We fit small electric actuators to process valves, light robot arms and guided vehicles, and the present ones stand too tall and let water in. We need a low-profile 12 V digital servo motor on CAN, 1,500 a year.

1. It drops from above into our aluminium bracket: opening 41 x 21 mm, four M3 threads on 48 x 10 mm.
2. Height from underside to shaft tip: 34 mm at most. Mass with lead: 80 g at most.
3. The output takes our standard horns: 25-tooth spline, 5.9 mm across, M3 centre screw.
4. At 12 V it gives 0.4 N m continuously (2 kg on a 20 mm horn) and 1.77 N m in peaks of half a second. The shaft must also bear the side force of that horn.
5. Unloaded speed at 12 V: 600 degrees per second.
6. It reaches any angle in a full turn and knows its angle at power-up. Play at the output: 0.5 degrees at most.
7. One lead carries supply and CANopen. It works from 9 to 16 V and draws no more than 36 W at 12 V.
8. It works outdoors in rain and dust, from -30 to +60 °C.
9. Target cost is 180 euros each, with no more than 10,000 euros of tooling in total.

---

**What the numbers ask for**

The peak of 1.77 N m on a 20 mm horn is a side force of 88 N on the shaft. The speed of 600 deg/s is 100 rpm. A motor small enough for a 21 mm opening makes less than a hundredth of that torque at some 20,000 rpm, so the ratio must be near 200:1. Play of 0.5 degrees is the hard part, since every mesh and bearing adds to it.

The case is 40 x 20 mm, which leaves 0.5 mm all round in the bracket. Two ears, 53.6 mm over all, carry 4 mm holes on 48.4 x 10 mm for the M3 screws.

**Motor and ratio**

A brushless motor, 15 mm across and 11 mm long, stands upright at the end away from the output. It turns 25,400 rpm free and gives 13 mN m at 3.35 A. Its winding has 3 ohm. With more turns and 4 ohm, the same copper would need only 2.6 A for the peak of 1.77 N m, but above about 57 °C it would have too much resistance to pass that at 12 V.

Four spur stages, 8:31, 9:33, 10:41 and 11:38, make 201:1. The output then turns at 25,400 / 201 = 126 rpm, or 758 deg/s. Taking 75% efficiency, torque is 0.013 x 201 x 0.75 = 1.96 N m. Three equal stages would need 5.9:1 each. On an 11-tooth, module 0.4 last pinion that means a wheel of 26 mm, wider than the opening.

**Getting four stages under 34 mm**

The usual layout runs all the wheels on two shared shafts, so the meshes stack above the motor. The tooth faces of 1.0, 1.2, 2.2 and 4.5 mm with three 0.2 mm gaps take 9.5 mm, and the servo would be 35.3 mm tall. Instead, each compound gear gets its own arbor, and the thick last stage lies beside the motor's upper end and the first wheel. The train above the motor then takes 4.8 mm, and the servo is 30.6 mm tall.

The price is crowding. The third wheel, 12.66 mm across, passes the 6.5 mm output shaft with 0.22 mm to spare. It also lies across the upper seam, in a round room cut into both case parts.

**Teeth that survive a stall**

At 1.77 N m the last mesh carries 1.77 / 0.0076 = 233 N. Over a 4.5 mm face at module 0.4, with a form factor of about 3, that is 390 MPa at the tooth root. Flank pressure is higher: 0.418 x √(248 x 206,000 / (4.5 x 0.58)) = 1,850 MPa, and the third mesh comes to about 1,950 MPa. Plastic or soft steel cannot bear that. All gears are therefore 16MnCr5, case-hardened, which should stand about 2,400 MPa for few cycles.

They are turned and hobbed. Each arbor's pinion teeth run on, ground down, as a spline for its wheel, whose bore is broached to match. This carries torque without a key in parts only 3 to 5 mm thick. The output wheel, shaft and spline are one piece.

**Bearings, and where play is spent**

The output runs in two 6 x 10 x 2.5 mm ball bearings, 11.2 mm apart. With the horn pushing the worst way, the upper one takes 88 x 16.3 / 11.2 + 248 x 3.85 / 11.2 = 213 N. That is about its static rating, so there is no margin.

The first arbor turns at 6,600 rpm and has ball bearings. The third arbor's lower end takes up to 210 N, far more than a 2.5 mm bore ball bearing stands, so it runs in a bronze bush. The slow second arbor has bushes as well, which cost less.

Bushes have play. They are sized with a pin after pressing, which leaves 0.015 mm. Nominal play at the output is 0.21 degrees from teeth, 0.20 from bushes and 0.07 from ball bearings, together 0.48. The third gear is picked from three size classes to hold the last mesh.

**A case that sheds heat and needs no dies**

The case has three parts: bottom cover, middle body and gear cover. Moulded plastic would hold the heat in. Die-cast aluminium would suit the heat, but three dies would exceed 10,000 euros, and the bearing seats would still need machining. At 1,500 a year the parts are milled from 6061-T6 bar and black anodised.

The middle body's gear seats and dowel holes are cut in one set-up, and so are the gear cover's, because centre distances decide the backlash. Two dowels align these two parts. The ears belong to the gear cover, so the upper bearing's load goes to the bracket through one part.

**Keeping water out**

An O-ring of 0.8 mm cord lies in a 0.6 mm deep groove at each seam. It runs inside the four case screws. Outside them only 1.3 mm of wall is left, too little for a 1 mm groove with lands.

On the shaft, a low-temperature HNBR ring of 0.6 mm cord sits in a 0.48 mm radial gap, a squeeze of 20%. PFPE grease suits the cold. Each case is leak-tested through a port in the side wall, which an M2 screw on its own ring then closes.

**Knowing the angle**

A potentiometer has a dead band and wears. A magnet under the output shaft faces an angle chip on the board, which reads a full turn at power-up. A second magnet on the motor's shaft gives the rotor angle. Iron round that magnet would short its field, so the motor is ordered with an aluminium rear shield and a brass magnet hub.

**Board and lead**

One 0.8 mm board lies across the bottom and carries the motor drive, the CAN transceiver and both angle chips. Its three high-side transistors press on a thermal pad on the bottom cover. The motor's three terminals are soldered straight into the board, so there are no loose wires inside. The four-core lead latches into a socket under the board, and its moulded-on grommet closes a window in the end wall.

Current in the winding is cut at 3.35 A, and the controller holds the mean current from the supply to 2.9 A. After 1 s of stall the controller falls back to rated current.

**Assembly and service**

1. Dowels, lower bushes and lower bearings go into the middle body, then the motor from below.
2. The output shaft and gears 1, 3 and 2 go in from above, greased.
3. The gear cover, with its shaft ring, bearings and bushes in place, closes over them. A foil sleeve keeps the spline from cutting the shaft ring.
4. The board goes on from below and is soldered, and the bottom cover follows.
5. Four M1.6 x 22 screws from above clamp all three parts.
6. The lead is pushed in until it latches. The case is leak-tested and the port closed.

For service, the four screws free the gear cover and the train. The bottom cover stays on until the lead's plug is out of its socket, and the board comes off only after unsoldering three joints.

**Check against the brief**

1. Bracket: met, 40 x 20 mm in 41 x 21 mm, and the ear holes take M3 on 48 x 10 mm. The servo goes in tilted, lead end first, because the lead leaves through the end wall.
2. Height: met, 30.6 mm. Mass: to be tested. The design figure is 70.5 g, but the lead outside the case is not drawn.
3. Horn: met, 25 teeth, 5.9 mm, M3 thread.
4. Peak torque: 1.96 N m by calculation against 1.77 with a cool winding, to be tested. Missed in heat: 1.77 N m takes 3.02 A in the winding, and the supply limit of 35 W drives that through 35 / 3.02² = 3.8 ohm at most, which the winding reaches at about 88 °C. Work at +60 °C can make it hotter, so the peak must be tested there before release. Other turns would not help, since the loss for a given torque stays the same. A motor with more torque per watt has still to be worked out, and the model does not have it. Side load: no margin. The upper bearing is at its static rating at 1.77 N m and beyond it at 1.96, so the current limit should be trimmed on test. Continuous 0.4 N m: to be tested on the bracket. Running there loses an estimated 6 W, and in free air the thermistor will cut the current.
5. Speed: 758 deg/s by calculation, to be tested.
6. Full turn and angle at power-up: met. Play: to be tested on every unit. It is 0.48 degrees at nominal sizes, so tolerances can use up the margin. At the loose end of their H7/f7 fit the bushes have 0.026 mm, which makes 0.63 degrees in all: missed there. Closer journals, or journals paired with their bushes, have still to be worked out.
7. Power: 12 V x 2.9 A = 35 W by calculation, to be tested, since the margin is thin. CANopen and the range from 9 to 16 V are to be tested too; at 9 V the supply limit leaves 2.95 A in the cool 3 ohm winding and peak torque drops to about 1.7 N m.
8. Rain, dust and temperature: to be tested.
9. Cost: not costed, and nor is the tooling. Both need quotes before release, including the grommet's mould, the hobs and the broaches. Milling without dies and bronze bushes serve it. The special motor and the case screws, longer than the standard list, work against it.

design.py (build123d, millimetres) builds the pieces and their assembly, and ends with product, the parts list, where each made piece names the folder of its shop programs. Its other words: bodies: what moves as one, the first standing still; joins: how the copies of a body hold; joints: a tree, each at 0 in the pose drawn; couples: gears, screws, belts and cables; cables: drawn only; order: each copy with the way it comes from, and how far; show: about six seconds of the product at work; yearly: how many are made in a year; spec: the ratings, loads, sizes and flows of such a product; drives: what moves each axis; tools: tool points with their payload. Part 1 of 2:

FILE: design.py
"""Low-profile 12 V CAN servo: brushless motor, four steel spur stages, 25-tooth spline, three-part aluminium case."""
from math import acos, atan2, cos, degrees, dist, pi, radians, sin, tan

from build123d import *

# All heights count from the underside of the case.


def polar(centre, radius, angle):
    return (centre[0] + radius * cos(radians(angle)), centre[1] + radius * sin(radians(angle)))


def bearing_to(a, b):
    return degrees(atan2(b[1] - a[1], b[0] - a[0]))


# Case
LENGTH, WIDTH, CORNER_R = 40, 20, 2
LOW_SEAM, HIGH_SEAM, TOP = 4.7, 18.6, 24.3
EDGE_CHAMFER, SEAM_CHAMFER, ROOT_R = 0.3, 0.1, 0.2
LEAD_IN, SMALL_LEAD_IN = 0.15, 0.05
OUTPUT = (10.5, 0)
BOSS_D, BOSS_TOP = 11.8, TOP + 2
# Ears: standard servo bracket, 48 x 10
EAR_SPAN, EAR_TOP = 53.6, HIGH_SEAM + 2.4
EAR_PITCH, EAR_HOLE_D, EAR_SLOT_W = (48.4, 10), 4, 2.5
EAR_HOLES = [(a * EAR_PITCH[0] / 2, b * EAR_PITCH[1] / 2) for a in (1, -1) for b in (1, -1)]
# Case screws, ISO 4762 M1.6
SCREW_D, SCREW_PITCH, SCREW_CORE_D, SCREW_CLEAR_D = 1.6, 0.35, 1.25, 1.8
CASE_SCREW_GRID, COUNTERBORE_D, HEAD_SEAT = (35.6, 15.6), 3.3, TOP - 1.65
CASE_SCREWS = [(a * CASE_SCREW_GRID[0] / 2, b * CASE_SCREW_GRID[1] / 2) for a in (1, -1) for b in (1, -1)]
CASE_SCREW_L, MOTOR_SCREW_L, BOARD_SCREW_L = 22, 3, 4
# Side port: the case is leak-tested through it, and an M2 sealing screw closes it
PORT_X, PORT_Z, PORT_D, PORT_CHAMFER = 8.1, 10.1, 4.2, 0.1
PORT_HEAD_D, PORT_HEAD_SINK, PORT_RECESS_D = 3.7, 0.1, 2.4
PORT_THREAD_D, PORT_PITCH, PORT_SCREW_L, PORT_CORD, PORT_GLAND_D, PORT_GLAND_H, VENT_D = 2, 0.4, 2.5, 0.5, 3.2, 0.4, 1
PORT_DEPTH, PORT_THREAD_DEPTH, PORT_DRILL_DEPTH, VENT_DEPTH = 1.4, 4.5, 5.1, 7.2  # from the wall's face
# Side mounting hole
SIDE_HOLE_X, SIDE_HOLE_Z = -11.9, 2
SIDE_THREAD_DEPTH, SIDE_DRILL_DEPTH, SIDE_BOSS_W, SIDE_BOSS_DEPTH = 2.2, 2.8, 3.2, 3.7

# Gear train, 201:1, as (module, pinion teeth, wheel teeth, profile shift); module 0.3 is the finest hob
STAGES = {1: (0.3, 8, 31, 0.5), 2: (0.3, 9, 33, 0.45), 3: (0.3, 10, 41, 0.4), 4: (0.4, 11, 38, 0.4)}
# Teeth, bushes and shafts are packed with PFPE grease with PTFE, NLGI 2, -55 to 200 C, and the ball bearings come filled with it.
# Play at the output: teeth 0.21, bushes 0.20 and ball bearings 0.07, together 0.48 deg of the 0.5 allowed.
PRESSURE_ANGLE, BACKLASH, PINION_THINNING = 20, {1: 0.04, 2: 0.03, 3: 0.02, 4: 0.016}, 0.008  # the wheel takes the rest of a mesh's backlash
TOPPING = {1: 0.04, 2: 0.02, 3: 0, 4: 0}  # gives the smallest pinions a tip land
CENTRES = {k: m * (small + large) / 2 for k, (m, small, large, _) in STAGES.items()}
PINION_D = {k: m * (small + 2 + 2 * shift) - 2 * TOPPING[k] for k, (m, small, _, shift) in STAGES.items()}
WHEEL_D = {k: m * (large + 2 - 2 * shift) for k, (m, _, large, shift) in STAGES.items()}
WHEEL_Z = {1: (17.25, 18.25), 2: (20.85, 22.05), 3: (18.45, 20.65), 4: (13.75, 18.25)}
MOTOR, ARBOR_1_ANGLE, ARBOR_3_ANGLE = (-11, 0), 37, 188
AXES = {0: MOTOR, 1: polar(MOTOR, CENTRES[1], ARBOR_1_ANGLE), 3: polar(OUTPUT, CENTRES[4], ARBOR_3_ANGLE), 4: OUTPUT}
SPAN_1_3 = dist(AXES[1], AXES[3])
ANGLE_AT_3 = degrees(acos((SPAN_1_3**2 + CENTRES[3] ** 2 - CENTRES[2] ** 2) / (2 * SPAN_1_3 * CENTRES[3])))
AXES[2] = polar(AXES[3], CENTRES[3], bearing_to(AXES[3], AXES[1]) + ANGLE_AT_3)
GEAR_GAP, END_PLAY, RELIEF_H, TIP_CHAMFER = 0.2, 0.05, 0.1, 0.15
# Fits: wheels H7/s6, bushes H7/x6, journals H7/f7 in bushes and g5 in ball bearings, outer rings N7
WHEEL_PRESS, BUSH_PRESS, RUNNING, SLIP, RING_PRESS = 0.015, 0.02, 0.015, 0.005, 0.01

# Levels inside the case
FLOOR, BOARD_Z, BOARD_T, ROOM_TOP = 1, 2.8, 0.8, 6
PIT, DECK_UNDER, DECK, ROOF, ROOF_R = 13.4, 15.8, 16.9, 22.4, 3.7
LEDGE = BOARD_Z + BOARD_T
# The third wheel lies across the upper seam, in a round room that is cut into both parts
WHEEL_ROOM_D, WHEEL_ROOM_Z = WHEEL_D[3] + 2 * GEAR_GAP, (WHEEL_Z[3][0] - GEAR_GAP, WHEEL_Z[3][1] + GEAR_GAP)

# The two slow arbors run in flanged bushes, as (bore, outside, flange, length under the flange)
# Each bush is sized back to H7 with a pin after it is pressed in, so RUNNING is the play as fitted.
SMALL_BUSH, LARGE_BUSH, LONG_BUSH, FLANGE_T = (2, 3, 3.6, 1), (3, 4.5, 5.2, 1.2), (2.5, 4, 4.8, 2.5), 0.2
UPPER_BUSH, LOWER_BUSH = {2: SMALL_BUSH, 3: LARGE_BUSH}, {2: SMALL_BUSH, 3: LONG_BUSH}
BUSH_FLOOR, BUSH_RELIEF, BUSH_CHAMFER = {2: DECK, 3: PIT}, 0.2, 0.1
# The first arbor, at 6600 rpm, runs in ball bearings F681X and 682, as (bore, outside, width, ball, balls)
DECK_BEARING, ROOF_BEARING, RING_FLANGE_D, RING_FLANGE_T, RING_SHOULDER = (1.5, 4, 1.2, 0.6, 7), (2, 5, 1.5, 0.8, 7), 5, 0.4, 0.4
DECK_BEARING_Z, ROOF_BEARING_Z = DECK_UNDER + RELIEF_H, ROOF - FLANGE_T
FLANGE_SEAT_D, FLANGE_SEAT_Z = RING_FLANGE_D + 0.2, DECK_BEARING_Z + DECK_BEARING[2] - RING_FLANGE_T
SEAT_RUN_OUT = 1.2  # drill and reamer run on below the seats in the middle body

# Arbors: each pinion's teeth run on, ground down to SEAT_D, as a spline for the wheel, whose bore is broached to their form.
WHEEL_BORE, SEAT_D, COLLAR_D = {1: 2.4, 2: 2.7, 3: 4}, {1: 3, 2: 3.3, 3: 4.9}, {1: 2.1, 2: 2.4, 3: 3.5}
ARBOR_LOW = {1: DECK_BEARING_Z + DECK_BEARING[2], **{k: z + FLANGE_T + END_PLAY for k, z in BUSH_FLOOR.items()}}
ARBOR_HIGH = ROOF - FLANGE_T - END_PLAY
PINION_Z = {1: (DECK + END_PLAY, WHEEL_Z[1][1] + END_PLAY), 2: (WHEEL_Z[1][1], ARBOR_HIGH), 3: (WHEEL_Z[3][0], WHEEL_Z[2][0]), 4: (WHEEL_Z[4][0], WHEEL_Z[3][0])}
JOURNAL_D = {1: (DECK_BEARING[0] - SLIP, ROOF_BEARING[0] - SLIP), **{k: (LOWER_BUSH[k][0] - RUNNING, UPPER_BUSH[k][0] - RUNNING) for k in BUSH_FLOOR}}
JOURNAL_END = {1: (DECK_BEARING_Z + END_PLAY, ROOF_BEARING_Z + ROOF_BEARING[2] - RELIEF_H),
               **{k: (z - LOWER_BUSH[k][3] + END_PLAY, ROOF + UPPER_BUSH[k][3]) for k, z in BUSH_FLOOR.items()}}
ARBOR_STEPS = {  # (diameter, up to which height) between the two journals, from below
    1: [(COLLAR_D[1], WHEEL_Z[1][0]), (SEAT_D[1], WHEEL_Z[1][1]), (PINION_D[2], ARBOR_HIGH)],
    2: [(COLLAR_D[2], PINION_Z[3][0]), (PINION_D[3], PINION_Z[3][1]), (SEAT_D[2], WHEEL_Z[2][1]), (COLLAR_D[2], ARBOR_HIGH)],
    3: [(COLLAR_D[3], PINION_Z[4][0]), (PINION_D[4], PINION_Z[4][1]), (SEAT_D[3], WHEEL_Z[3][1]), (COLLAR_D[3], ARBOR_HIGH)],
}

# Output: 25T servo spline, with 90 degree gaps and an M3 horn thread
SPLINE_TEETH, SPLINE_D, SPLINE_ROOT_D, SPLINE_TOP, SPLINE_CHAMFER = 25, 5.9, 5.25, 30.6, 0.4
HORN_THREAD_D, HORN_PITCH, HORN_THREAD_DEPTH, HORN_DRILL_DEPTH = 3, 0.5, 5.2, 6.2
# Inside the boss the gaps run out on ramps, and a cone leads the upper bearing and the shaft ring onto the journal
JOURNAL_TOP, CONE_TOP = BOSS_TOP - 0.5, BOSS_TOP - 0.1
OUTPUT_BEARING, BEARING_RELIEF_D, BEARING_ENTRY_D, BEARING_LEAD_IN = (6, 10, 2.5, 1.2, 11), 8.4, 11, 0.3  # MR106
BEARING_BORE, BEARING_D, BEARING_W = OUTPUT_BEARING[:3]
BEARING_SEAT_D, LOWER_JOURNAL_D, UPPER_JOURNAL_D = BEARING_D - RING_PRESS, BEARING_BORE + SLIP, BEARING_BORE - SLIP  # N7, k5 and g5: the cover comes off with its bearing
UPPER_BEARING_Z, SHAFT_D, HUB_D = 22.1, 6.5, 7
SHAFT_END, SHAFT_SHOULDER = PIT - BEARING_W, UPPER_BEARING_Z - END_PLAY
HOLDER_SEAT_D, HOLDER_SEAT_DEPTH = 3.2, 3.5
HOLDER_D, HOLDER_STUB_L, MAGNET_D, MAGNET_T, ROTOR_MAGNET_T, MAGNET_Z, GLUE_GAP = 5, 2.8, 4, 2, 1, 5.1, 0.05

# Motor: thermal compound fills the gap between its can and the chamber
MOTOR_D, MOTOR_L, MOTOR_PILOT_D, MOTOR_PILOT_H, MOTOR_SHAFT_D = 15, 11, 4, 1, 1.5
MOTOR_TIP_D, MOTOR_FLAT, BOND_GAP = 1, 0.35, 0.02  # the pinion is bonded on the tip; its flat lies MOTOR_FLAT off the axis
MOTOR_BOLT_R, MOTOR_BOLT_ANGLE, MOTOR_THREAD_DEPTH, CHAMBER_D = 5.5, 108, 2.5, MOTOR_D + 0.2
MOTOR_REAR = DECK_UNDER - MOTOR_L
MOTOR_SCREWS = [polar(MOTOR, MOTOR_BOLT_R, MOTOR_BOLT_ANGLE + a) for a in (0, 180)]
TERMINAL_X, TERMINAL_PITCH, TERMINAL_D, TERMINAL_HOLE_D = 5.2, 4, 0.6, 0.8
TERMINALS = [(MOTOR[0] + TERMINAL_X, k * TERMINAL_PITCH) for k in (1, 0, -1)]

# Seals
SEAL_PATH = (38.1, 18, 8.55)  # length, width and corner radius: it runs inside the case screws
SEAL_CORD, GROOVE_W, GROOVE_DEPTH, GROOVE_LAND = 0.8, 1, 0.6, 0.45
# The shaft ring lies greased in a closed gland, squeezed 20%. The cover goes on over a 0.04 foil sleeve that covers the spline.
SHAFT_CORD, GLAND_D, GLAND_H, GLAND_Z, LIP_BORE = 0.6, 6.95, 0.8, 25.05, 6.1
# Dowels ISO 2338 2 x 4: m6 in H7 in the middle body, sliding in the gear cover, and shut in at both ends
DOWELS, DOWEL_D, DOWEL_L, DOWEL_HOLE_DEPTH = [(-16.5, 0), (3.2, 6.7)], 2, 4, 2.8
DOWEL_Z, DOWEL_SLIDE_D = HIGH_SEAM - 2.2, DOWEL_D + 0.01
# Board room
TRAY_INSET = GROOVE_W / 2 + GROOVE_LAND
SPIGOT_PLAY, SPIGOT_WALL, SPIGOT_END, BOARD_GAP, POCKET_R = 0.05, 0.9, -8, 0.25, 1.6
BOARD_SCREWS, POST_D, POST_THREAD_DEPTH, POST_DRILL_DEPTH = [(7.3, 5.5), (7.3, -5.5)], 3.4, 3.8, 4.4
# Thermal pads: the high-side MOSFETs press 0.2 into the one on the floor, the thermistor 0.3 into the one on the motor's rear
BRIDGE_X, THERMISTOR, GAP_PAD, SENSOR_PAD = -2.9, (-13.5, 4.4), (4, 12, 1.2), (2.5, 2.5, 1)
# Lead: its plug latches in a Molex Pico-Lock 1.5 socket under the board, and its grommet closes a window in the end wall
SOCKET_MOUTH, SOCKET_L, SOCKET_W, SOCKET_H, SOCKET_WALL, PLUG_BACK_L, LATCH_W, BARB = -14.9, 6.1, 9.75, 2, 0.3, 1.5, 0.5, 0.3
LEAD_Z, PLUG_BACK = BOARD_Z - SOCKET_H / 2, SOCKET_MOUTH - PLUG_BACK_L
CORE_D, CORE_PITCH, WINDOW_W, WINDOW_H, GROMMET_SQUEEZE = 1.1, 1.5, 11.4, 2.2, 0.15
CORES = [k * CORE_PITCH for k in (-1.5, -0.5, 0.5, 1.5)]
BAY_FLOOR, BAY_END = LEAD_Z - WINDOW_H / 2, SOCKET_MOUTH + SOCKET_L + 1.5

UP = (Align.CENTER, Align.CENTER, Align.MIN)
FRONT = Plane(origin=(0, -WIDTH / 2, 0), x_dir=(1, 0, 0), z_dir=(0, 1, 0))  # the port's wall; z points into the case
END = Plane(origin=(-LENGTH / 2, 0, LEAD_Z), x_dir=(0, 1, 0), z_dir=(1, 0, 0))  # the lead's wall, likewise


def level(z):
    return Plane.XY.offset(z)


def rods(places, d, z0, z1):
    """Upright cylinders, to be given to add()."""
    return [Pos(x, y, z0) * Solid.make_cylinder(d / 2, z1 - z0) for x, y in places]


def drilled(d, depth, core_d=None, core_depth=None, lead_in=0.0, point=118):
    """A blind hole along +z from its mouth: lead-in, full diameter, core hole, drill point."""
    core_d, core_depth = core_d or d, core_depth or depth
    side = [(d / 2 + lead_in, 0), (d / 2, lead_in), (d / 2, depth), (core_d / 2, depth), (core_d / 2, core_depth)]
    return turned([(0, 0), *side, (0, core_depth + core_d / 2 / tan(radians(point / 2)))])


def turned(points):
    """The solid that a half section (radius, height) sweeps about z."""
    with BuildPart(mode=Mode.PRIVATE) as solid:
        with BuildSketch(Plane.XZ):
            Polygon(*dict.fromkeys((round(r, 6), round(z, 6)) for r, z in points), align=None)
        revolve(axis=Axis.Z)
    return solid.part


def seats(places, d, mouth, floor, lead_in):
    """Bores from the height mouth to the height floor, chamfered at the mouth."""
    into = lead_in if floor > mouth else -lead_in
    bore = turned([(0, mouth), (d / 2 + lead_in, mouth), (d / 2, mouth + into), (d / 2, floor), (0, floor)])
    return [Pos(x, y) * bore for x, y in places]


def hull(*circles):
    """The outline that a band takes round circles (centre, radius), listed anticlockwise."""
    pairs = list(zip(circles, circles[1:] + circles[:1]))
    normals = [bearing_to(a, b) - degrees(acos((ra - rb) / dist(a, b))) for (a, ra), (b, rb) in pairs]
    with BuildSketch(mode=Mode.PRIVATE) as outline:
        with BuildLine():
            for ((a, ra), (b, rb)), before, after in zip(pairs, normals[-1:] + normals, normals):
                CenterArc(a, ra, before, (after - before) % 360)
                Line(polar(a, ra, after), polar(b, rb, after))
        make_face()
    return outline.sketch


def track(inset):
    """The seal's path, drawn in by inset: length, width, corner radius."""
    return SEAL_PATH[0] - 2 * inset, SEAL_PATH[1] - 2 * inset, SEAL_PATH[2] - inset


def groove_outline():
    with BuildSketch(mode=Mode.PRIVATE) as outline:
        RectangleRounded(*track(-GROOVE_W / 2))
        RectangleRounded(*track(GROOVE_W / 2), mode=Mode.SUBTRACT)
    return outline.sketch


def tray_outline():
    """The bottom cover's pocket, which passes round the boss of the side hole."""
    with BuildSketch(mode=Mode.PRIVATE) as outline:
        RectangleRounded(*track(TRAY_INSET))
        with Locations((SIDE_HOLE_X, -WIDTH / 2)):
            RectangleRounded(SIDE_BOSS_W, 2 * SIDE_BOSS_DEPTH, 0.8, mode=Mode.SUBTRACT)
        offset(amount=-POCKET_R)
        offset(amount=POCKET_R)
    return outline.sketch


def bay_outline():
    """The tray's floor is lower under socket and plug."""
    with BuildSketch(mode=Mode.PRIVATE) as outline:
        RectangleRounded(*track(TRAY_INSET))
        with Locations((BAY_END, 0)):
            Rectangle(LENGTH, WINDOW_W, align=(Align.MAX, Align.CENTER), mode=Mode.INTERSECT)
        fillet(outline.vertices().filter_by(lambda v: abs(v.Y) > WINDOW_W / 2 - 0.01), POCKET_R)
    return outline.sketch


def board_outline():
    """It follows the tray, and ends short of the grommet."""
    with BuildSketch(mode=Mode.PRIVATE) as outline:
        add(tray_outline())
        with Locations((PLUG_BACK, 0)):
            Rectangle(LENGTH, WIDTH, align=(Align.MIN, Align.CENTER), mode=Mode.INTERSECT)
        offset(amount=-POCKET_R + 0.1)
        offset(amount=POCKET_R - 0.1 - BOARD_GAP)
    return outline.sketch


def spigot_outline():
    with BuildSketch(mode=Mode.PRIVATE) as outline:
        RectangleRounded(*track(TRAY_INSET + SPIGOT_PLAY))
        with Locations((SPIGOT_END, 0)):
            Rectangle(LENGTH, WIDTH, align=(Align.MIN, Align.CENTER), mode=Mode.INTERSECT)
    return outline.sketch


def room_outline():
    """The room over the board, less the two posts that carry it."""
    with BuildSketch(mode=Mode.PRIVATE) as outline:
        RectangleRounded(*track(TRAY_INSET + SPIGOT_PLAY + SPIGOT_WALL))
        with Locations(*BOARD_SCREWS):
            Circle(POST_D / 2, mode=Mode.SUBTRACT)
        offset(amount=-POCKET_R)
        offset(amount=POCKET_R)
    return outline.sketch


def deck_outline():
    """The shallow pocket of the first stage and the motor screws."""
    head_r = 2.1
    return hull((AXES[1], WHEEL_D[1] / 2 + GEAR_GAP), (MOTOR_SCREWS[0], head_r), (MOTOR_SCREWS[1], head_r), (AXES[3], PINION_D[4] / 2 + GEAR_GAP))


def pit_outline():
    """The deep pocket of the last stage."""
    return hull((OUTPUT, WHEEL_D[4] / 2 + GEAR_GAP), (AXES[3], PINION_D[4] / 2 + GEAR_GAP))


def roof_outline():
    """The gear cover's pocket for the second stage and the arbors' upper ends."""
    return hull((AXES[3], ROOF_R), (AXES[1], ROOF_R), (AXES[2], WHEEL_D[2] / 2 + GEAR_GAP))


def tooth_outline(module, teeth, shift, tip_d, thinning):
    """An involute spur gear with one tooth on +x."""
    pitch_r, tip_r, angle = module * teeth / 2, tip_d / 2, radians(PRESSURE_ANGLE)
    base_r, root_r = pitch_r * cos(angle), pitch_r - module * (1.25 - shift)
    thickness = module * (pi / 2 + 2 * shift * tan(angle)) - thinning

    def flank(r, side, tooth):
        roll = acos(min(1, base_r / r))
        half = thickness / (2 * pitch_r) + tan(angle) - angle - tan(roll) + roll
        return polar((0, 0), r, 360 * tooth / teeth + side * degrees(half))

    foot_r = max(base_r, root_r)
    radii = [foot_r + (tip_r - foot_r) * (k / 4) ** 1.5 for k in range(5)]
    with BuildSketch(mode=Mode.PRIVATE) as outline:
        with BuildLine():
            for k in range(teeth):
                for side in (-1, 1):
                    ThreePointArc(*[flank(r, side, k) for r in radii[:3]])
                    ThreePointArc(*[flank(r, side, k) for r in radii[2:]])
                    if foot_r > root_r:
                        Line(flank(root_r, side, k), flank(foot_r, side, k))
                RadiusArc(flank(tip_r, -1, k), flank(tip_r, 1, k), -tip_r)
                RadiusArc(flank(root_r, 1, k), flank(root_r, -1, k + 1), -root_r)
        make_face()
    return outline.sketch


def pinion_outline(stage):
    module, teeth, _, shift = STAGES[stage]
    return tooth_outline(module, teeth, shift, PINION_D[stage], PINION_THINNING)


def wheel_outline(stage):
    module, _, teeth, shift = STAGES[stage]
    return tooth_outline(module, teeth, -shift, WHEEL_D[stage], BACKLASH[stage] - PINION_THINNING)


def bore_outline(k):
    """The broached bore of a wheel: the form of its arbor's pinion, tight on tips and flanks."""
    module, teeth, _, shift = STAGES[k + 1]
    with BuildSketch(mode=Mode.PRIVATE) as outline:
        add(tooth_outline(module, teeth, shift, SEAT_D[k] - WHEEL_PRESS, PINION_THINNING + WHEEL_PRESS / 2))
        Circle(WHEEL_BORE[k] / 2)
    return outline.sketch


def tip_outline(gap=0.0):
    """The motor pinion's bore with its flat; with a gap, the shaft's tip."""
    with BuildSketch(mode=Mode.PRIVATE) as outline:
        Circle((MOTOR_TIP_D - gap) / 2)
        with Locations((MOTOR_FLAT - gap / 2, 0)):
            Rectangle(MOTOR_TIP_D, MOTOR_TIP_D, align=(Align.MIN, Align.CENTER), mode=Mode.SUBTRACT)
    return outline.sketch


def prism(outline, z0, z1):
    with BuildPart(mode=Mode.PRIVATE) as solid:
        extrude(level(z0) * outline, amount=z1 - z0, dir=(0, 0, 1))
    return solid.part


def make_bottom_cover():
    with BuildPart() as cover:
        with BuildSketch():
            RectangleRounded(LENGTH, WIDTH, CORNER_R)
        extrude(amount=LOW_SEAM)
        chamfer(cover.edges().group_by(Axis.Z)[0], EDGE_CHAMFER)
        chamfer(cover.edges().group_by(Axis.Z)[-1], SEAM_CHAMFER)
        add(prism(tray_outline(), FLOOR, LOW_SEAM), mode=Mode.SUBTRACT)
        add(prism(bay_outline(), BAY_FLOOR, FLOOR), mode=Mode.SUBTRACT)
        with BuildSketch(END):
            SlotOverall(WINDOW_W, WINDOW_H)
        extrude(amount=LENGTH / 2 + SOCKET_MOUTH, mode=Mode.SUBTRACT)
        mouth = cover.faces().sort_by(Axis.X)[0].inner_wires()[0]
        chamfer(mouth.edges(), LEAD_IN)
        add(prism(groove_outline(), LOW_SEAM - GROOVE_DEPTH, LOW_SEAM), mode=Mode.SUBTRACT)
        add(rods(CASE_SCREWS, SCREW_D, 0, LOW_SEAM), mode=Mode.SUBTRACT)
        side_hole = drilled(SCREW_D, SIDE_THREAD_DEPTH, SCREW_CORE_D, SIDE_DRILL_DEPTH, PORT_CHAMFER)
        add(Pos(SIDE_HOLE_X, 0, SIDE_HOLE_Z) * FRONT.location * side_hole, mode=Mode.SUBTRACT)
    return cover.part


def make_middle_body():
    with BuildPart() as body:
        with BuildSketch(level(LOW_SEAM)):
            RectangleRounded(LENGTH, WIDTH, CORNER_R)
        extrude(amount=HIGH_SEAM - LOW_SEAM)
        chamfer(body.edges().filter_by(Plane.XY), SEAM_CHAMFER)
        add(prism(spigot_outline(), LEDGE, LOW_SEAM))
        # Gear side
        add(prism(deck_outline(), DECK, HIGH_SEAM), mode=Mode.SUBTRACT)
        add(prism(pit_outline(), PIT, HIGH_SEAM), mode=Mode.SUBTRACT)
        add(rods([AXES[3]], WHEEL_ROOM_D, WHEEL_ROOM_Z[0], HIGH_SEAM), mode=Mode.SUBTRACT)
        add(seats([OUTPUT], BEARING_SEAT_D, PIT, SHAFT_END, BEARING_LEAD_IN), mode=Mode.SUBTRACT)
        add(rods([OUTPUT], BEARING_RELIEF_D, ROOM_TOP, SHAFT_END), mode=Mode.SUBTRACT)
        add(rods([AXES[1]], FLANGE_SEAT_D, FLANGE_SEAT_Z, DECK), mode=Mode.SUBTRACT)
        add(seats([AXES[1]], DECK_BEARING[1] - RING_PRESS, FLANGE_SEAT_Z, DECK_UNDER - SEAT_RUN_OUT, LEAD_IN), mode=Mode.SUBTRACT)
        add(seats([AXES[2]], SMALL_BUSH[1], DECK, DECK_UNDER, LEAD_IN), mode=Mode.SUBTRACT)
        add(seats([AXES[3]], LONG_BUSH[1], PIT, PIT - LONG_BUSH[3] - SEAT_RUN_OUT, LEAD_IN), mode=Mode.SUBTRACT)
        add(rods([MOTOR], MOTOR_PILOT_D, DECK_UNDER, DECK), mode=Mode.SUBTRACT)
        add(rods(MOTOR_SCREWS, SCREW_CLEAR_D, DECK_UNDER, DECK), mode=Mode.SUBTRACT)
        add(rods(CASE_SCREWS, SCREW_CLEAR_D, LOW_SEAM, HIGH_SEAM), mode=Mode.SUBTRACT)
        add([Pos(*p, HIGH_SEAM) * Rot(180, 0, 0) * drilled(DOWEL_D, DOWEL_HOLE_DEPTH, lead_in=LEAD_IN) for p in DOWELS], mode=Mode.SUBTRACT)
        # Board side
        add(prism(room_outline(), LEDGE, ROOM_TOP), mode=Mode.SUBTRACT)
        add(rods([MOTOR], CHAMBER_D, LEDGE, DECK_UNDER), mode=Mode.SUBTRACT)
        add([Pos(*p, LEDGE) * drilled(SCREW_D, POST_THREAD_DEPTH, SCREW_CORE_D, POST_DRILL_DEPTH) for p in BOARD_SCREWS], mode=Mode.SUBTRACT)
        # Port
        port = Pos(PORT_X, 0, PORT_Z) * FRONT.location
        add(port * seats([(0, 0)], PORT_D, 0, PORT_DEPTH, PORT_CHAMFER)[0], mode=Mode.SUBTRACT)
        add(port * rods([(0, 0)], PORT_GLAND_D, 0, PORT_DEPTH + PORT_GLAND_H)[0], mode=Mode.SUBTRACT)
        add(port * drilled(PORT_THREAD_D, PORT_THREAD_DEPTH, PORT_THREAD_D - PORT_PITCH, PORT_DRILL_DEPTH, point=140), mode=Mode.SUBTRACT)
        add(port * drilled(VENT_D, VENT_DEPTH, point=140), mode=Mode.SUBTRACT)
    return body.part


def make_gear_cover():
    with BuildPart(mode=Mode.PRIVATE) as ears:
        with BuildSketch(level(HIGH_SEAM)):
            RectangleRounded(EAR_SPAN, WIDTH, CORNER_R)
        extrude(amount=BOSS_TOP - HIGH_SEAM)
        chamfer(ears.edges().group_by(Axis.Z)[0], SEAM_CHAMFER)
    with BuildPart() as cover:
        # The crown is blended into an oversize plate, which is then trimmed to the ears
        with BuildSketch(level(HIGH_SEAM)):
            Rectangle(EAR_SPAN + 2, WIDTH + 2)
        extrude(amount=EAR_TOP - HIGH_SEAM)
        with BuildSketch(level(EAR_TOP)):
            RectangleRounded(LENGTH, WIDTH, CORNER_R)
        extrude(amount=TOP - EAR_TOP)
        fillet(cover.faces().filter_by(Plane.XY).sort_by(Axis.Z)[1].inner_wires()[0].edges(), ROOT_R)
        chamfer(cover.edges().group_by(Axis.Z)[-1], EDGE_CHAMFER)
        add(ears.part, mode=Mode.INTERSECT)
        with Locations((*OUTPUT, TOP)):
            Cylinder(BOSS_D / 2, BOSS_TOP - TOP, align=UP)
        rims = cover.edges().filter_by(GeomType.CIRCLE).filter_by(lambda e: abs(e.radius - BOSS_D / 2) < 0.01).sort_by(Axis.Z)
        fillet(rims[0], ROOT_R)
        chamfer(cover.edges().group_by(Axis.Z)[-1], EDGE_CHAMFER)
        with BuildSketch(level(HIGH_SEAM)):
            with Locations(*EAR_HOLES):
                Circle(EAR_HOLE_D / 2)
            with Locations(*[(x * (EAR_SPAN / EAR_PITCH[0]), y) for x, y in EAR_HOLES]):
                Rectangle(EAR_SPAN - EAR_PITCH[0], EAR_SLOT_W)
        extrude(amount=EAR_TOP - HIGH_SEAM, mode=Mode.SUBTRACT)
        add(rods(CASE_SCREWS, SCREW_CLEAR_D, HIGH_SEAM, TOP), mode=Mode.SUBTRACT)
        add(rods(CASE_SCREWS, COUNTERBORE_D, HEAD_SEAT, TOP), mode=Mode.SUBTRACT)
        # Underside
        add(prism(groove_outline(), HIGH_SEAM, HIGH_SEAM + GROOVE_DEPTH), mode=Mode.SUBTRACT)
        add(prism(roof_outline(), HIGH_SEAM, ROOF), mode=Mode.SUBTRACT)
        add(rods([AXES[3]], WHEEL_ROOM_D, HIGH_SEAM, WHEEL_ROOM_Z[1]), mode=Mode.SUBTRACT)
        for k, (_, outside, _, length) in UPPER_BUSH.items():
            add(seats([AXES[k]], outside, ROOF, ROOF + length + BUSH_RELIEF, LEAD_IN), mode=Mode.SUBTRACT)
        _, outside, width, *_ = ROOF_BEARING
        add(seats([AXES[1]], outside - RING_PRESS, ROOF, ROOF_BEARING_Z + width, LEAD_IN), mode=Mode.SUBTRACT)
        add(rods([AXES[1]], outside - 2 * RING_SHOULDER, ROOF, ROOF_BEARING_Z + width + RELIEF_H), mode=Mode.SUBTRACT)
        add(rods([OUTPUT], BEARING_ENTRY_D, HIGH_SEAM, UPPER_BEARING_Z), mode=Mode.SUBTRACT)
        add(seats([OUTPUT], BEARING_SEAT_D, UPPER_BEARING_Z, UPPER_BEARING_Z + BEARING_W, BEARING_LEAD_IN), mode=Mode.SUBTRACT)
        add(rods([OUTPUT], BEARING_RELIEF_D, UPPER_BEARING_Z, UPPER_BEARING_Z + BEARING_W + RELIEF_H), mode=Mode.SUBTRACT)
        add(rods([OUTPUT], GLAND_D, GLAND_Z, GLAND_Z + GLAND_H), mode=Mode.SUBTRACT)
        add(rods([OUTPUT], LIP_BORE, UPPER_BEARING_Z, BOSS_TOP), mode=Mode.SUBTRACT)
        add([Pos(*p, HIGH_SEAM) * drilled(DOWEL_SLIDE_D, DOWEL_HOLE_DEPTH, lead_in=LEAD_IN) for p in DOWELS], mode=Mode.SUBTRACT)
    return cover.part


def spline_gap():
    """One gap on +x, with its ramp."""
    root, depth = SPLINE_ROOT_D / 2, (SPLINE_D - SPLINE_ROOT_D) / 2 + 0.03
    with BuildPart(mode=Mode.PRIVATE) as gap:
        with BuildSketch(level(BOSS_TOP)) as vee:
            Polygon((root, 0), (root + depth, -depth), (root + depth, depth), align=None)
        extrude(amount=SPLINE_TOP - BOSS_TOP)
        ramp = Vector((UPPER_JOURNAL_D - SPLINE_ROOT_D) / 2, 0, JOURNAL_TOP - BOSS_TOP)
        extrude(vee.sketch, amount=ramp.length, dir=ramp.normalized())
    return gap.part


def make_output_gear():
    """Wheel, shaft and spline in one piece."""
    lower, upper, spline = LOWER_JOURNAL_D / 2, UPPER_JOURNAL_D / 2, SPLINE_D / 2
    with BuildPart() as gear:
        add(turned([(0, SHAFT_END), (lower - BEARING_LEAD_IN, SHAFT_END), (lower, SHAFT_END + BEARING_LEAD_IN), (lower, PIT), (HUB_D / 2, PIT), (HUB_D / 2, WHEEL_Z[4][0]),
                    (SHAFT_D / 2, WHEEL_Z[4][0]), (SHAFT_D / 2, SHAFT_SHOULDER), (upper, SHAFT_SHOULDER), (upper, JOURNAL_TOP), (spline, CONE_TOP),
                    (spline, SPLINE_TOP - SPLINE_CHAMFER), (spline - SPLINE_CHAMFER, SPLINE_TOP), (0, SPLINE_TOP)]))
        gap = spline_gap()
        with PolarLocations(0, SPLINE_TEETH):
            add(gap, mode=Mode.SUBTRACT)
        add(prism(wheel_outline(4), *WHEEL_Z[4]))
        add(Pos(0, 0, SPLINE_TOP) * Rot(180, 0, 0) * drilled(HORN_THREAD_D, HORN_THREAD_DEPTH, HORN_THREAD_D - HORN_PITCH, HORN_DRILL_DEPTH, SMALL_LEAD_IN, 140), mode=Mode.SUBTRACT)
        add(Pos(0, 0, SHAFT_END) * drilled(HOLDER_SEAT_D, HOLDER_SEAT_DEPTH, lead_in=TIP_CHAMFER, point=140), mode=Mode.SUBTRACT)
    return gear.part


def arbor_steps(k):
    """An arbor's diameters from below, each with its lower and upper height."""
    steps = [(JOURNAL_D[k][0], ARBOR_LOW[k]), *ARBOR_STEPS[k], (JOURNAL_D[k][1], JOURNAL_END[k][1])]
    return [(d, low, high) for (d, high), low in zip(steps, [JOURNAL_END[k][0]] + [z for _, z in steps])]


def arbor_profile(k):
    """Its half section; both ends and the free end of the wheel's seat are chamfered."""
    points = [(d / 2, z) for d, low, high in arbor_steps(k) for z in (low, high)]
    seat_end = (SEAT_D[k] / 2, WHEEL_Z[k][0 if k == 1 else 1])
    for (r, z), upper_end in ((points[0], False), (points[-1], True), (seat_end, k != 1)):
        at = points.index((r, z))
        points[at:at + 1] = [(r, z - TIP_CHAMFER), (r - TIP_CHAMFER, z)] if upper_end else [(r - TIP_CHAMFER, z), (r, z + TIP_CHAMFER)]
    return points


def arbor(k):
    """A pinion on its two journals, with a splined seat for the wheel of the stage before."""
    toothed = (*PINION_Z[k + 1], *WHEEL_Z[k])
    with BuildPart() as shaft:
        add(turned([(0, JOURNAL_END[k][0]), *arbor_profile(k), (0, JOURNAL_END[k][1])]))
        with BuildSketch(level(min(toothed))):
            Circle(PINION_D[k + 1])
            add(pinion_outline(k + 1), mode=Mode.SUBTRACT)
        extrude(amount=max(toothed) - min(toothed), dir=(0, 0, 1), mode=Mode.SUBTRACT)
    return shaft.part


def wheel(k):
    """Its lead-in looks toward the pinion that it is pressed against."""
    low, high = WHEEL_Z[k]
    with BuildPart() as disc:
        add(prism(wheel_outline(k), low, high))
        add(seats([(0, 0)], WHEEL_BORE[k], *((high, low) if k == 1 else (low, high)), SMALL_LEAD_IN), mode=Mode.SUBTRACT)
        add(prism(bore_outline(k), low, high), mode=Mode.SUBTRACT)
    return disc.part


def make_first_arbor():
    return arbor(1)


def make_second_arbor():
    return arbor(2)


def make_third_arbor():
    return arbor(3)


def make_first_wheel():
    return wheel(1)


def make_second_wheel():
    return wheel(2)


def make_third_wheel():
    return wheel(3)


def make_motor_pinion():
    with BuildPart() as pinion:
        add(prism(pinion_outline(1), *PINION_Z[1]))
        add(prism(tip_outline(), *PINION_Z[1]), mode=Mode.SUBTRACT)
        low = PINION_Z[1][0]
        add(turned([(0, low), (MOTOR_TIP_D / 2 + SMALL_LEAD_IN, low), (0, low + MOTOR_TIP_D / 2 + SMALL_LEAD_IN)]), mode=Mode.SUBTRACT)
    return pinion.part


def make_magnet_holder():
    stub_top = SHAFT_END + HOLDER_STUB_L
    with BuildPart() as holder:
        add(rods([(0, 0)], HOLDER_D, MAGNET_Z, SHAFT_END) + rods([(0, 0)], HOLDER_SEAT_D - GLUE_GAP, SHAFT_END, stub_top))
        ends = holder.edges().group_by(Axis.Z)
        chamfer(ends[0] + ends[-1], TIP_CHAMFER)
        add(rods([(0, 0)], MAGNET_D + GLUE_GAP, MAGNET_Z, MAGNET_Z + MAGNET_T), mode=Mode.SUBTRACT)
    return holder.part


def make_control_board():
    with BuildPart() as board:
        add(prism(board_outline(), 0, BOARD_T))
        for places, d in ((BOARD_SCREWS, SCREW_CLEAR_D), (TERMINALS, TERMINAL_HOLE_D)):
            add(rods(places, d, 0, BOARD_T), mode=Mode.SUBTRACT)
    return board.part


def make_pad(size):
    with BuildPart() as pad:
        Box(*size, align=UP)
    return pad.part


ROTOR_D, ROTOR_Z, STATOR_POLES = 6, (7.8, 12.8), 9


def make_motor():
    """Can, end shields and wound stator, with three solder terminals."""
    rear = MOTOR_REAR
    cave = (ROTOR_Z[0] - 0.6, ROTOR_Z[1] + 0.3)
    with BuildPart() as motor:
        add(rods([(0, 0)], MOTOR_D, rear, DECK_UNDER) + rods([(0, 0)], MOTOR_PILOT_D - SLIP, DECK_UNDER, DECK_UNDER + MOTOR_PILOT_H))
        chamfer(motor.edges().filter_by(GeomType.CIRCLE).filter_by(lambda e: e.radius > MOTOR_D / 3 or e.center().Z > DECK_UNDER + 0.1), 0.3)
        with BuildSketch(level(cave[0])):
            Circle(ROTOR_D / 2 + 0.2)
            with PolarLocations(ROTOR_D / 2 + 1.7, STATOR_POLES):
                Rectangle(3.6, 0.4)
        extrude(amount=cave[1] - cave[0], mode=Mode.SUBTRACT)
        add(rods([(0, 0)], MOTOR_SHAFT_D + 0.03, rear, DECK), mode=Mode.SUBTRACT)
        add(rods([(0, 0)], MAGNET_D + 0.6, rear, MAGNET_Z + ROTOR_MAGNET_T + 0.5), mode=Mode.SUBTRACT)
        add(rods([(x - MOTOR[0], y) for x, y in MOTOR_SCREWS], SCREW_D, DECK_UNDER - MOTOR_THREAD_DEPTH, DECK_UNDER), mode=Mode.SUBTRACT)
        add(rods([(x - MOTOR[0], y) for x, y in TERMINALS], TERMINAL_D, BOARD_Z - 0.3, rear))
    return motor.part


def make_motor_rotor():
    hub = MAGNET_Z + ROTOR_MAGNET_T
    with BuildPart() as rotor:
        for d, z0, z1 in ((MAGNET_D, hub, hub + 0.45), (MOTOR_SHAFT_D, hub, PINION_Z[1][0]), (ROTOR_D, *ROTOR_Z), (MOTOR_SHAFT_D + 1, ROTOR_Z[1], ROTOR_Z[1] + 0.25)):
            add(rods([(0, 0)], d, z0, z1))
        add(prism(tip_outline(BOND_GAP), *PINION_Z[1]))
    return rotor.part


def make_magnet(thickness):
    with BuildPart() as magnet:
        Cylinder(MAGNET_D / 2, thickness, align=UP)
        chamfer(magnet.edges().filter_by(GeomType.CIRCLE), 0.1)
    return magnet.part


def make_inner_ring(bore, outside, width, ball, balls):
    path_r = (bore + outside) / 4
    with BuildPart() as ring:
        Cylinder(path_r - 0.3 * ball, width, align=UP)
        add(seats([(0, 0)], bore, 0, width, SMALL_LEAD_IN) + seats([(0, 0)], bore, width, 0, SMALL_LEAD_IN), mode=Mode.SUBTRACT)
        with Locations((0, 0, width / 2)):
            Torus(path_r, ball / 2 + 0.01, mode=Mode.SUBTRACT)
    return ring.part


def make_outer_ring(bore, outside, width, ball, balls, flanged=False):
    # The balls are drawn with the outer ring, and cage and shields are left out
    path_r = (bore + outside) / 4
    with BuildPart() as ring:
        Cylinder(outside / 2, width, align=UP)
        chamfer(ring.edges().filter_by(GeomType.CIRCLE), 0.1)
        if flanged:
            add(rods([(0, 0)], RING_FLANGE_D, width - RING_FLANGE_T, width))
        Cylinder(path_r + 0.3 * ball, width, align=UP, mode=Mode.SUBTRACT)
        with Locations((0, 0, width / 2)), PolarLocations(path_r, balls, 10):
            Sphere(ball / 2, rotation=(0, 0, 180))
    return ring.part


def bush(bore, outside, flange, length):
    """The flange stands on z = 0, the sleeve hangs below it."""
    with BuildPart() as sleeve:
        Cylinder(flange / 2, FLANGE_T, align=UP)
        add(rods([(0, 0)], outside + BUSH_PRESS, -length, 0))
        chamfer(sleeve.edges().group_by(Axis.Z)[0], BUSH_CHAMFER)
        add(seats([(0, 0)], bore, FLANGE_T, -length, SMALL_LEAD_IN), mode=Mode.SUBTRACT)
    return sleeve.part


def make_small_bush():
    return bush(*SMALL_BUSH)


def make_large_bush():
    return bush(*LARGE_BUSH)


def make_long_bush():
    return bush(*LONG_BUSH)


def make_dowel():
    with BuildPart() as dowel:
        Cylinder(DOWEL_D / 2, DOWEL_L, align=UP)
        chamfer(dowel.edges().filter_by(GeomType.CIRCLE), 0.2)
    return dowel.part


def make_cap_screw(length):
    """ISO 4762 M1.6."""
    head_d, head_h, key = 3, 1.6, 1.5
    with BuildPart() as screw:
        Cylinder(head_d / 2, head_h, align=UP)
        add(rods([(0, 0)], SCREW_D, -length, 0))
        ends = screw.edges().group_by(Axis.Z)
        chamfer(ends[0] + ends[-1], 0.16)
        with BuildSketch(level(head_h)):
            RegularPolygon(key / 2, 6, major_radius=False)
        extrude(amount=-0.9, mode=Mode.SUBTRACT)
    return screw.part


def make_pan_screw(length):
    """ISO 7045 M1.6."""
    head_d, head_h = 3.2, 1.3
    with BuildPart() as screw:
        Cylinder(head_d / 2, head_h, align=UP)
        fillet(screw.edges().group_by(Axis.Z)[-1], 0.7)
        add(rods([(0, 0)], SCREW_D, -length, 0))
        chamfer(screw.edges().group_by(Axis.Z)[0], 0.19)
        with BuildSketch(level(head_h)):
            Rectangle(1.6, 0.4)
            Rectangle(0.4, 1.6)
        extrude(amount=-0.75, mode=Mode.SUBTRACT)
    return screw.part


def make_seam_ring():
    """An O-ring as it lies in its groove."""
    with BuildPart() as ring:
        with BuildSketch(mode=Mode.PRIVATE) as path:
            RectangleRounded(*SEAL_PATH)
        with BuildSketch(Plane.YZ):
            with Locations((SEAL_PATH[1] / 2, 0)):
                Circle(SEAL_CORD / 2)
        sweep(path=path.sketch.wire())
    return ring.part


def make_o_ring(middle_d, cord):
    with BuildPart() as ring:
        Torus(middle_d / 2, cord / 2)
    return ring.part


def make_port_screw():
    """Low head with a T8 recess; z runs from the wall's face into the case."""
    with BuildPart() as screw:
        add(rods([(0, 0)], PORT_HEAD_D, PORT_HEAD_SINK, PORT_DEPTH) + rods([(0, 0)], PORT_THREAD_D, PORT_DEPTH, PORT_DEPTH + PORT_SCREW_L))
        ends = screw.edges().group_by(Axis.Z)
        chamfer(ends[0] + ends[-1], 0.2)
        with BuildSketch() as recess:
            Circle(PORT_RECESS_D / 2)
            with PolarLocations(0.54 * PORT_RECESS_D, 6):
                Circle(0.18 * PORT_RECESS_D, mode=Mode.SUBTRACT)
            fillet(recess.vertices().filter_by(lambda v: abs(v.Y) > 0.01), 0.06 * PORT_RECESS_D)
        extrude(amount=PORT_DEPTH - 0.4, mode=Mode.SUBTRACT)
    return screw.part


# Socket and plug lie along x from the socket's mouth, about the lead's axis; their contacts are left out
AHEAD = (Align.MIN, Align.CENTER, Align.CENTER)
TONGUE = (4.5, SOCKET_W - 2 * LATCH_W, SOCKET_H - 2 * SOCKET_WALL)
BARB_X = 3.2


def make_socket():
    with BuildPart() as socket:
        Box(SOCKET_L, SOCKET_W, SOCKET_H, align=AHEAD)
        Box(*TONGUE, align=AHEAD, mode=Mode.SUBTRACT)
        with Locations((BARB_X, 0)):
            Box(TONGUE[0] - BARB_X, SOCKET_W, TONGUE[2], align=AHEAD, mode=Mode.SUBTRACT)
    return socket.part


def make_lead_plug():
    """A plain tongue between two latches, which catch in the socket's side windows."""
    length, width, height = TONGUE[0] - GLUE_GAP, TONGUE[1] - GLUE_GAP, TONGUE[2] - GLUE_GAP
    with BuildPart() as plug:
        with Locations((-PLUG_BACK_L, 0)):
            Box(PLUG_BACK_L, width, SOCKET_H - 0.2, align=AHEAD)
        with BuildSketch():
            with Locations((0, width / 2 - LATCH_W)):
                Polygon((0, 0), (length, 0), (length, LATCH_W), (BARB_X + GLUE_GAP, LATCH_W + BARB), (BARB_X + GLUE_GAP, LATCH_W), (0, LATCH_W), align=None)
            mirror(about=Plane.XZ)
            Rectangle(length, 4 * CORE_PITCH + LATCH_W, align=AHEAD[:2])
        extrude(amount=height / 2, both=True)
    return plug.part


def make_lead_grommet():
    """Moulded onto the four cores. The window squeezes it, and its barb catches behind the tray's wall."""
    top, wall = LEAD_Z + WINDOW_H / 2 + GROMMET_SQUEEZE, -track(TRAY_INSET)[0] / 2
    with BuildPart() as grommet:
        with BuildSketch(Plane.XZ):
            Polygon((wall, LEAD_Z), (PLUG_BACK, LEAD_Z), (PLUG_BACK, top), (wall, top + BARB), align=None)
        extrude(amount=WINDOW_W / 2 - WINDOW_H, both=True)
        add(prism(tray_outline(), 0, LOW_SEAM), mode=Mode.INTERSECT)
        with BuildSketch(END):
            SlotOverall(WINDOW_W + 2 * GROMMET_SQUEEZE, WINDOW_H + 2 * GROMMET_SQUEEZE)
        extrude(amount=LENGTH / 2 + PLUG_BACK)
        with BuildSketch(END):
            with Locations(*[(y, 0) for y in CORES]):
                Circle(CORE_D / 2)
        extrude(amount=LENGTH / 2 + PLUG_BACK, mode=Mode.SUBTRACT)
    return grommet.part


def gear_angle(k):
    """How far axis k is turned, so that its pinion meshes with the next wheel."""
    if k == 4:
        return 0
    _, small, large, _ = STAGES[k + 1]
    past_gap = gear_angle(k + 1) - bearing_to(AXES[k + 1], AXES[k]) - 180 / large
    return (bearing_to(AXES[k], AXES[k + 1]) - past_gap * large / small) % 360


def gear_place(k):
    return Pos(*AXES[k]) * Rot(0, 0, gear_angle(k))

if __name__ == "__main__":
    small_bush, seam_ring, dowel = make_small_bush(), make_seam_ring(), make_dowel()
    inner_ring, outer_ring = make_inner_ring(*OUTPUT_BEARING), make_outer_ring(*OUTPUT_BEARING)
    case_screw, motor_screw, board_screw = make_cap_screw(CASE_SCREW_L), make_pan_screw(MOTOR_SCREW_L), make_pan_screw(BOARD_SCREW_L)
    port, flip = Pos(PORT_X, 0, PORT_Z) * FRONT.location, Rot(180, 0, 0)
    assembly = Compound(children=[
        Pos(0, 0, 0) * make_middle_body(),  # Middle body-1
        Pos(0, 0, 0) * make_gear_cover(),  # Gear cover-1
        Pos(0, 0, 0) * make_bottom_cover(),  # Bottom cover-1
        gear_place(4) * make_output_gear(),  # Output gear-1
        Pos(*OUTPUT) * make_magnet_holder(),  # Magnet holder-1
        Pos(*OUTPUT, MAGNET_Z) * make_magnet(MAGNET_T),  # Output magnet-1
        *[Pos(*OUTPUT, z) * inner_ring for z in (SHAFT_END, UPPER_BEARING_Z)],  # Bearing inner ring
        *[Pos(*OUTPUT, z) * outer_ring for z in (SHAFT_END, UPPER_BEARING_Z)],  # Bearing outer ring
        gear_place(3) * make_third_arbor(),  # Third arbor-1
        gear_place(3) * make_third_wheel(),  # Third wheel-1
        gear_place(2) * make_second_arbor(),  # Second arbor-1
        gear_place(2) * make_second_wheel(),  # Second wheel-1
        gear_place(1) * make_first_arbor(),  # First arbor-1
        gear_place(1) * make_first_wheel(),  # First wheel-1
        gear_place(0) * make_motor_pinion(),  # Motor pinion-1
        Pos(*MOTOR) * make_motor(),  # Motor-1
        gear_place(0) * make_motor_rotor(),  # Motor rotor-1
        Pos(*MOTOR, MAGNET_Z) * make_magnet(ROTOR_MAGNET_T),  # Rotor magnet-1
        *[Pos(*p, DECK) * motor_screw for p in MOTOR_SCREWS],  # Motor screw
        Pos(*AXES[1], DECK_BEARING_Z) * make_inner_ring(*DECK_BEARING),  # Deck bearing inner ring-1
        Pos(*AXES[1], DECK_BEARING_Z) * make_outer_ring(*DECK_BEARING, flanged=True),  # Deck bearing outer ring-1
        Pos(*AXES[1], ROOF_BEARING_Z) * make_inner_ring(*ROOF_BEARING),  # Roof bearing inner ring-1
        Pos(*AXES[1], ROOF_BEARING_Z) * make_outer_ring(*ROOF_BEARING),  # Roof bearing outer ring-1
        Pos(*AXES[2], DECK) * small_bush,  # Small bush-1
        Pos(*AXES[2], ROOF) * flip * small_bush,  # Small bush-2
        Pos(*AXES[3], PIT) * make_long_bush(),  # Long bush-1
        Pos(*AXES[3], ROOF) * flip * make_large_bush(),  # Large bush-1
        *[Pos(*p, DOWEL_Z) * dowel for p in DOWELS],  # Dowel
        Pos(0, 0, BOARD_Z) * make_control_board(),  # Control board-1
        *[Pos(*p, BOARD_Z) * flip * board_screw for p in BOARD_SCREWS],  # Board screw
        Pos(BRIDGE_X, 0, FLOOR) * make_pad(GAP_PAD),  # Gap pad-1
        Pos(*THERMISTOR, MOTOR_REAR - SENSOR_PAD[2]) * make_pad(SENSOR_PAD),  # Sensor pad-1
        Pos(SOCKET_MOUTH, 0, LEAD_Z) * make_socket(),  # Socket-1
        Pos(SOCKET_MOUTH, 0, LEAD_Z) * make_lead_plug(),  # Lead plug-1
        Pos(0, 0, 0) * make_lead_grommet(),  # Lead grommet-1
        port * make_port_screw(),  # Port screw-1
        port * Pos(0, 0, PORT_DEPTH + PORT_GLAND_H / 2) * make_o_ring(PORT_THREAD_D + PORT_CORD, PORT_CORD),  # Port O-ring-1
        Pos(*OUTPUT, GLAND_Z + GLAND_H / 2) * make_o_ring((BEARING_BORE + GLAND_D) / 2, SHAFT_CORD),  # Shaft O-ring-1
        *[Pos(0, 0, z) * seam_ring for z in (LOW_SEAM - GROOVE_DEPTH / 2, HIGH_SEAM + GROOVE_DEPTH / 2)],  # Seam O-ring
        *[Pos(*p, HEAD_SEAT) * case_screw for p in CASE_SCREWS],  # Case screw
    ])

Z, DOWN = [0, 0, 1], [0, 0, -1]
CASE_METAL = {"material": "aluminium 6061-T6", "finish": "black anodised aluminium"}
GEAR_STEEL = {"material": "case-hardening steel 16MnCr5", "finish": "steel"}
RING_STEEL = {"material": "bearing steel 100Cr6", "finish": "steel"}
BRONZE = {"material": "phosphor bronze", "finish": "bronze"}
MOTOR_NAME = "brushless motor 15 x 11, 12 V, 25400 rpm, 3 ohm, 13 mNm at 3.35 A, shaft with flat, aluminium rear shield, brass magnet hub"
BEARING_NAME = "ball bearing MR106ZZ C3, narrow, greased, 6 x 10 x 2.5"
DECK_BEARING_NAME = "flanged ball bearing F681X C3, greased, 1.5 x 4 x 1.2"
ROOF_BEARING_NAME = "ball bearing 682 C3, greased, 2 x 5 x 1.5"
LEAD_NAME = "silicone servo lead, 4 cores AWG 24, with Pico-Lock plug 504051-0401 and moulded-on grommet"
GEAR_BODIES = {0: "rotor", 1: "first gear", 2: "second gear", 3: "third gear", 4: "output"}
MESHES = {1: ["Motor pinion-1", "First wheel-1"], 2: ["First arbor-1", "Second wheel-1"], 3: ["Second arbor-1", "Third wheel-1"], 4: ["Third arbor-1", "Output gear-1"]}


def ring_piece(size):
    return {"bought": f"O-ring {size}, fluorosilicone", "material": "silicone", "finish": "blue rubber"}


def tapped(d, pitch, start, end, male=False):
    return {"male": male, "d": d, "pitch": pitch, "from": list(start), "to": list(end)}


product = {
    "name": "Low-profile CAN servo",
    "yearly": 1500,
    "pieces": {
        "Middle body": {"folder": "middle_body", **CASE_METAL},
        "Gear cover": {"folder": "gear_cover", **CASE_METAL},
        "Bottom cover": {"folder": "bottom_cover", **CASE_METAL},
        "Output gear": {"folder": "output_gear", **GEAR_STEEL, "finish": "nickel"},
        "Magnet holder": {"folder": "magnet_holder", "material": "brass C360", "finish": "brass"},
        "First arbor": {"folder": "first_arbor", **GEAR_STEEL},
        "Second arbor": {"folder": "second_arbor", **GEAR_STEEL},
        "Third arbor": {"folder": "third_arbor", **GEAR_STEEL},
        "First wheel": {"folder": "first_wheel", **GEAR_STEEL},
        "Second wheel": {"folder": "second_wheel", **GEAR_STEEL},
        "Third wheel": {"folder": "third_wheel", **GEAR_STEEL},
        "Motor pinion": {"folder": "motor_pinion", **GEAR_STEEL},
        "Control board": {"folder": "control_board", "material": "FR4", "finish": "green plastic"},
        "Gap pad": {"bought": "self-adhesive thermal gap pad {} x {} x {}".format(*GAP_PAD), "material": "silicone", "finish": "grey rubber"},
        "Sensor pad": {"bought": "self-adhesive thermal gap pad {} x {} x {}".format(*SENSOR_PAD), "material": "silicone", "finish": "grey rubber"},
        # The motor is built to order, with no iron in its rear shield or in the hub of the rotor magnet, whose field must reach the angle chip.
        "Motor": {"bought": MOTOR_NAME, "material": "steel", "finish": "nickel", "grams": 10.5,
                  "threads": [tapped(SCREW_D, SCREW_PITCH, (x - MOTOR[0], y, DECK_UNDER), (x - MOTOR[0], y, DECK_UNDER - MOTOR_THREAD_DEPTH)) for x, y in MOTOR_SCREWS]},
        "Motor rotor": {"bought": MOTOR_NAME, "material": "steel", "finish": "steel", "grams": 1.3},
        "Output magnet": {"bought": "diametric magnet 4 x 2, samarium-cobalt", "finish": "nickel", "grams": 0.2},
        "Rotor magnet": {"bought": "diametric magnet 4 x 1, samarium-cobalt", "finish": "nickel", "grams": 0.1},
        "Bearing inner ring": {"bought": BEARING_NAME, **RING_STEEL, "grams": 0.2},
        "Bearing outer ring": {"bought": BEARING_NAME, **RING_STEEL, "grams": 0.4},
        "Deck bearing inner ring": {"bought": DECK_BEARING_NAME, **RING_STEEL},
        "Deck bearing outer ring": {"bought": DECK_BEARING_NAME, **RING_STEEL},
        "Roof bearing inner ring": {"bought": ROOF_BEARING_NAME, **RING_STEEL},
        "Roof bearing outer ring": {"bought": ROOF_BEARING_NAME, **RING_STEEL},
        "Small bush": {"folder": "small_bush", **BRONZE},
        "Large bush": {"folder": "large_bush", **BRONZE},
        "Long bush": {"folder": "long_bush", **BRONZE},
        "Dowel": {"bought": f"ISO2338 {DOWEL_D}x{DOWEL_L}"},
        # All screws go in with threadlocker. The case screws have the head of ISO 4762, whose list of lengths ends at 16
        "Case screw": {"bought": f"ISO4762 M1.6x{CASE_SCREW_L}", "finish": "stainless steel"},
        "Motor screw": {"bought": f"ISO7045 M1.6x{MOTOR_SCREW_L}"},
        "Board screw": {"bought": f"ISO7045 M1.6x{BOARD_SCREW_L}"},
        "Port screw": {"bought": f"low-head Torx screw M{PORT_THREAD_D} x {PORT_SCREW_L}, stainless, blackened", "material": "stainless steel 304", "finish": "blackened steel",
                       "threads": [tapped(PORT_THREAD_D, PORT_PITCH, (0, 0, PORT_DEPTH), (0, 0, PORT_DEPTH + PORT_SCREW_L), male=True)]},
        "Socket": {"bought": "Molex Pico-Lock 1.5 socket 504050-0491, 4 poles, keyed, positive lock, 150 V 3 A", "material": "PA6-GF30", "finish": "black plastic"},
        # The lead is drawn as far as the case's face; outside it runs on to a screw-locking M8 plug
        "Lead plug": {"bought": LEAD_NAME, "material": "PA6", "finish": "black plastic"},
        "Lead grommet": {"bought": LEAD_NAME, "material": "silicone", "finish": "black rubber"},
        "Port O-ring": ring_piece(f"{PORT_THREAD_D} x {PORT_CORD}"),
        "Shaft O-ring": {"bought": f"O-ring {BEARING_BORE} x {SHAFT_CORD}, low-temperature HNBR, 80 Shore", "material": "rubber NBR", "finish": "black rubber"},
        "Seam O-ring": ring_piece("30 x 0.8"),
    },
    # Inner rings that are a close slip fit are carried round by their shaft
    "bodies": {
        "case": ["Middle body-1"],
        "output": ["Output gear-1", "Magnet holder-1", "Output magnet-1", "Bearing inner ring-1", "Bearing inner ring-2"],
        "third gear": ["Third arbor-1", "Third wheel-1"],
        "second gear": ["Second arbor-1", "Second wheel-1"],
        "first gear": ["First arbor-1", "First wheel-1", "Deck bearing inner ring-1", "Roof bearing inner ring-1"],
        "rotor": ["Motor rotor-1", "Motor pinion-1", "Rotor magnet-1"],
    },
    "joins": [
        *[[f"{n} wheel-1", f"{n} arbor-1", "press"] for n in ("First", "Second", "Third")],
        ["Motor pinion-1", "Motor rotor-1", "glue"],
        ["Rotor magnet-1", "Motor rotor-1", "glue"],
        ["Magnet holder-1", "Output gear-1", "glue"],
        ["Output magnet-1", "Magnet holder-1", "glue"],
        ["Bearing inner ring-1", "Output gear-1", "press"],
        *[[copy, "Middle body-1", "press"] for copy in ("Bearing outer ring-1", "Deck bearing outer ring-1", "Small bush-1", "Long bush-1", "Dowel-1", "Dowel-2")],
        *[[copy, "Gear cover-1", "press"] for copy in ("Bearing outer ring-2", "Roof bearing outer ring-1", "Small bush-2", "Large bush-1")],
        ["Motor-1", "Control board-1", "solder"],
        ["Socket-1", "Control board-1", "solder"],
        ["Lead plug-1", "Socket-1", "snap"],
        ["Lead grommet-1", "Bottom cover-1", "snap"],
        ["Gap pad-1", "Bottom cover-1", "glue"],
        ["Sensor pad-1", "Motor-1", "glue"],
    ],
    "joints": [
        {"name": "output", "type": "hinge", "on": "case", "moves": "output", "at": [*OUTPUT, ROOF], "axis": Z, "range": [-180, 180]},
        *[{"name": GEAR_BODIES[k], "type": "hinge", "on": "case", "moves": GEAR_BODIES[k], "at": [*AXES[k], DECK], "axis": Z} for k in (3, 2, 1, 0)],
    ],
    "couples": [{"follows": GEAR_BODIES[k - 1], "drive": GEAR_BODIES[k], "ratio": -STAGES[k][2] / STAGES[k][1], "between": MESHES[k]} for k in (4, 3, 2, 1)],
    # 25,400 rpm and 13 mN m through 201:1, greased, at 75%: 60 deg in 0.08 s, 1.96 N m at the current limit
    "drives": [{"joint": "output", "by": ["Motor-1", "Motor rotor-1"], "rated": 0.4, "peak": 1.77, "speed": 600, "brake": False}],
    "tools": [{"on": "Output gear-1", "at": [*OUTPUT, SPLINE_TOP], "payload_kg": 2}],  # 0.4 N m on a 20 mm horn
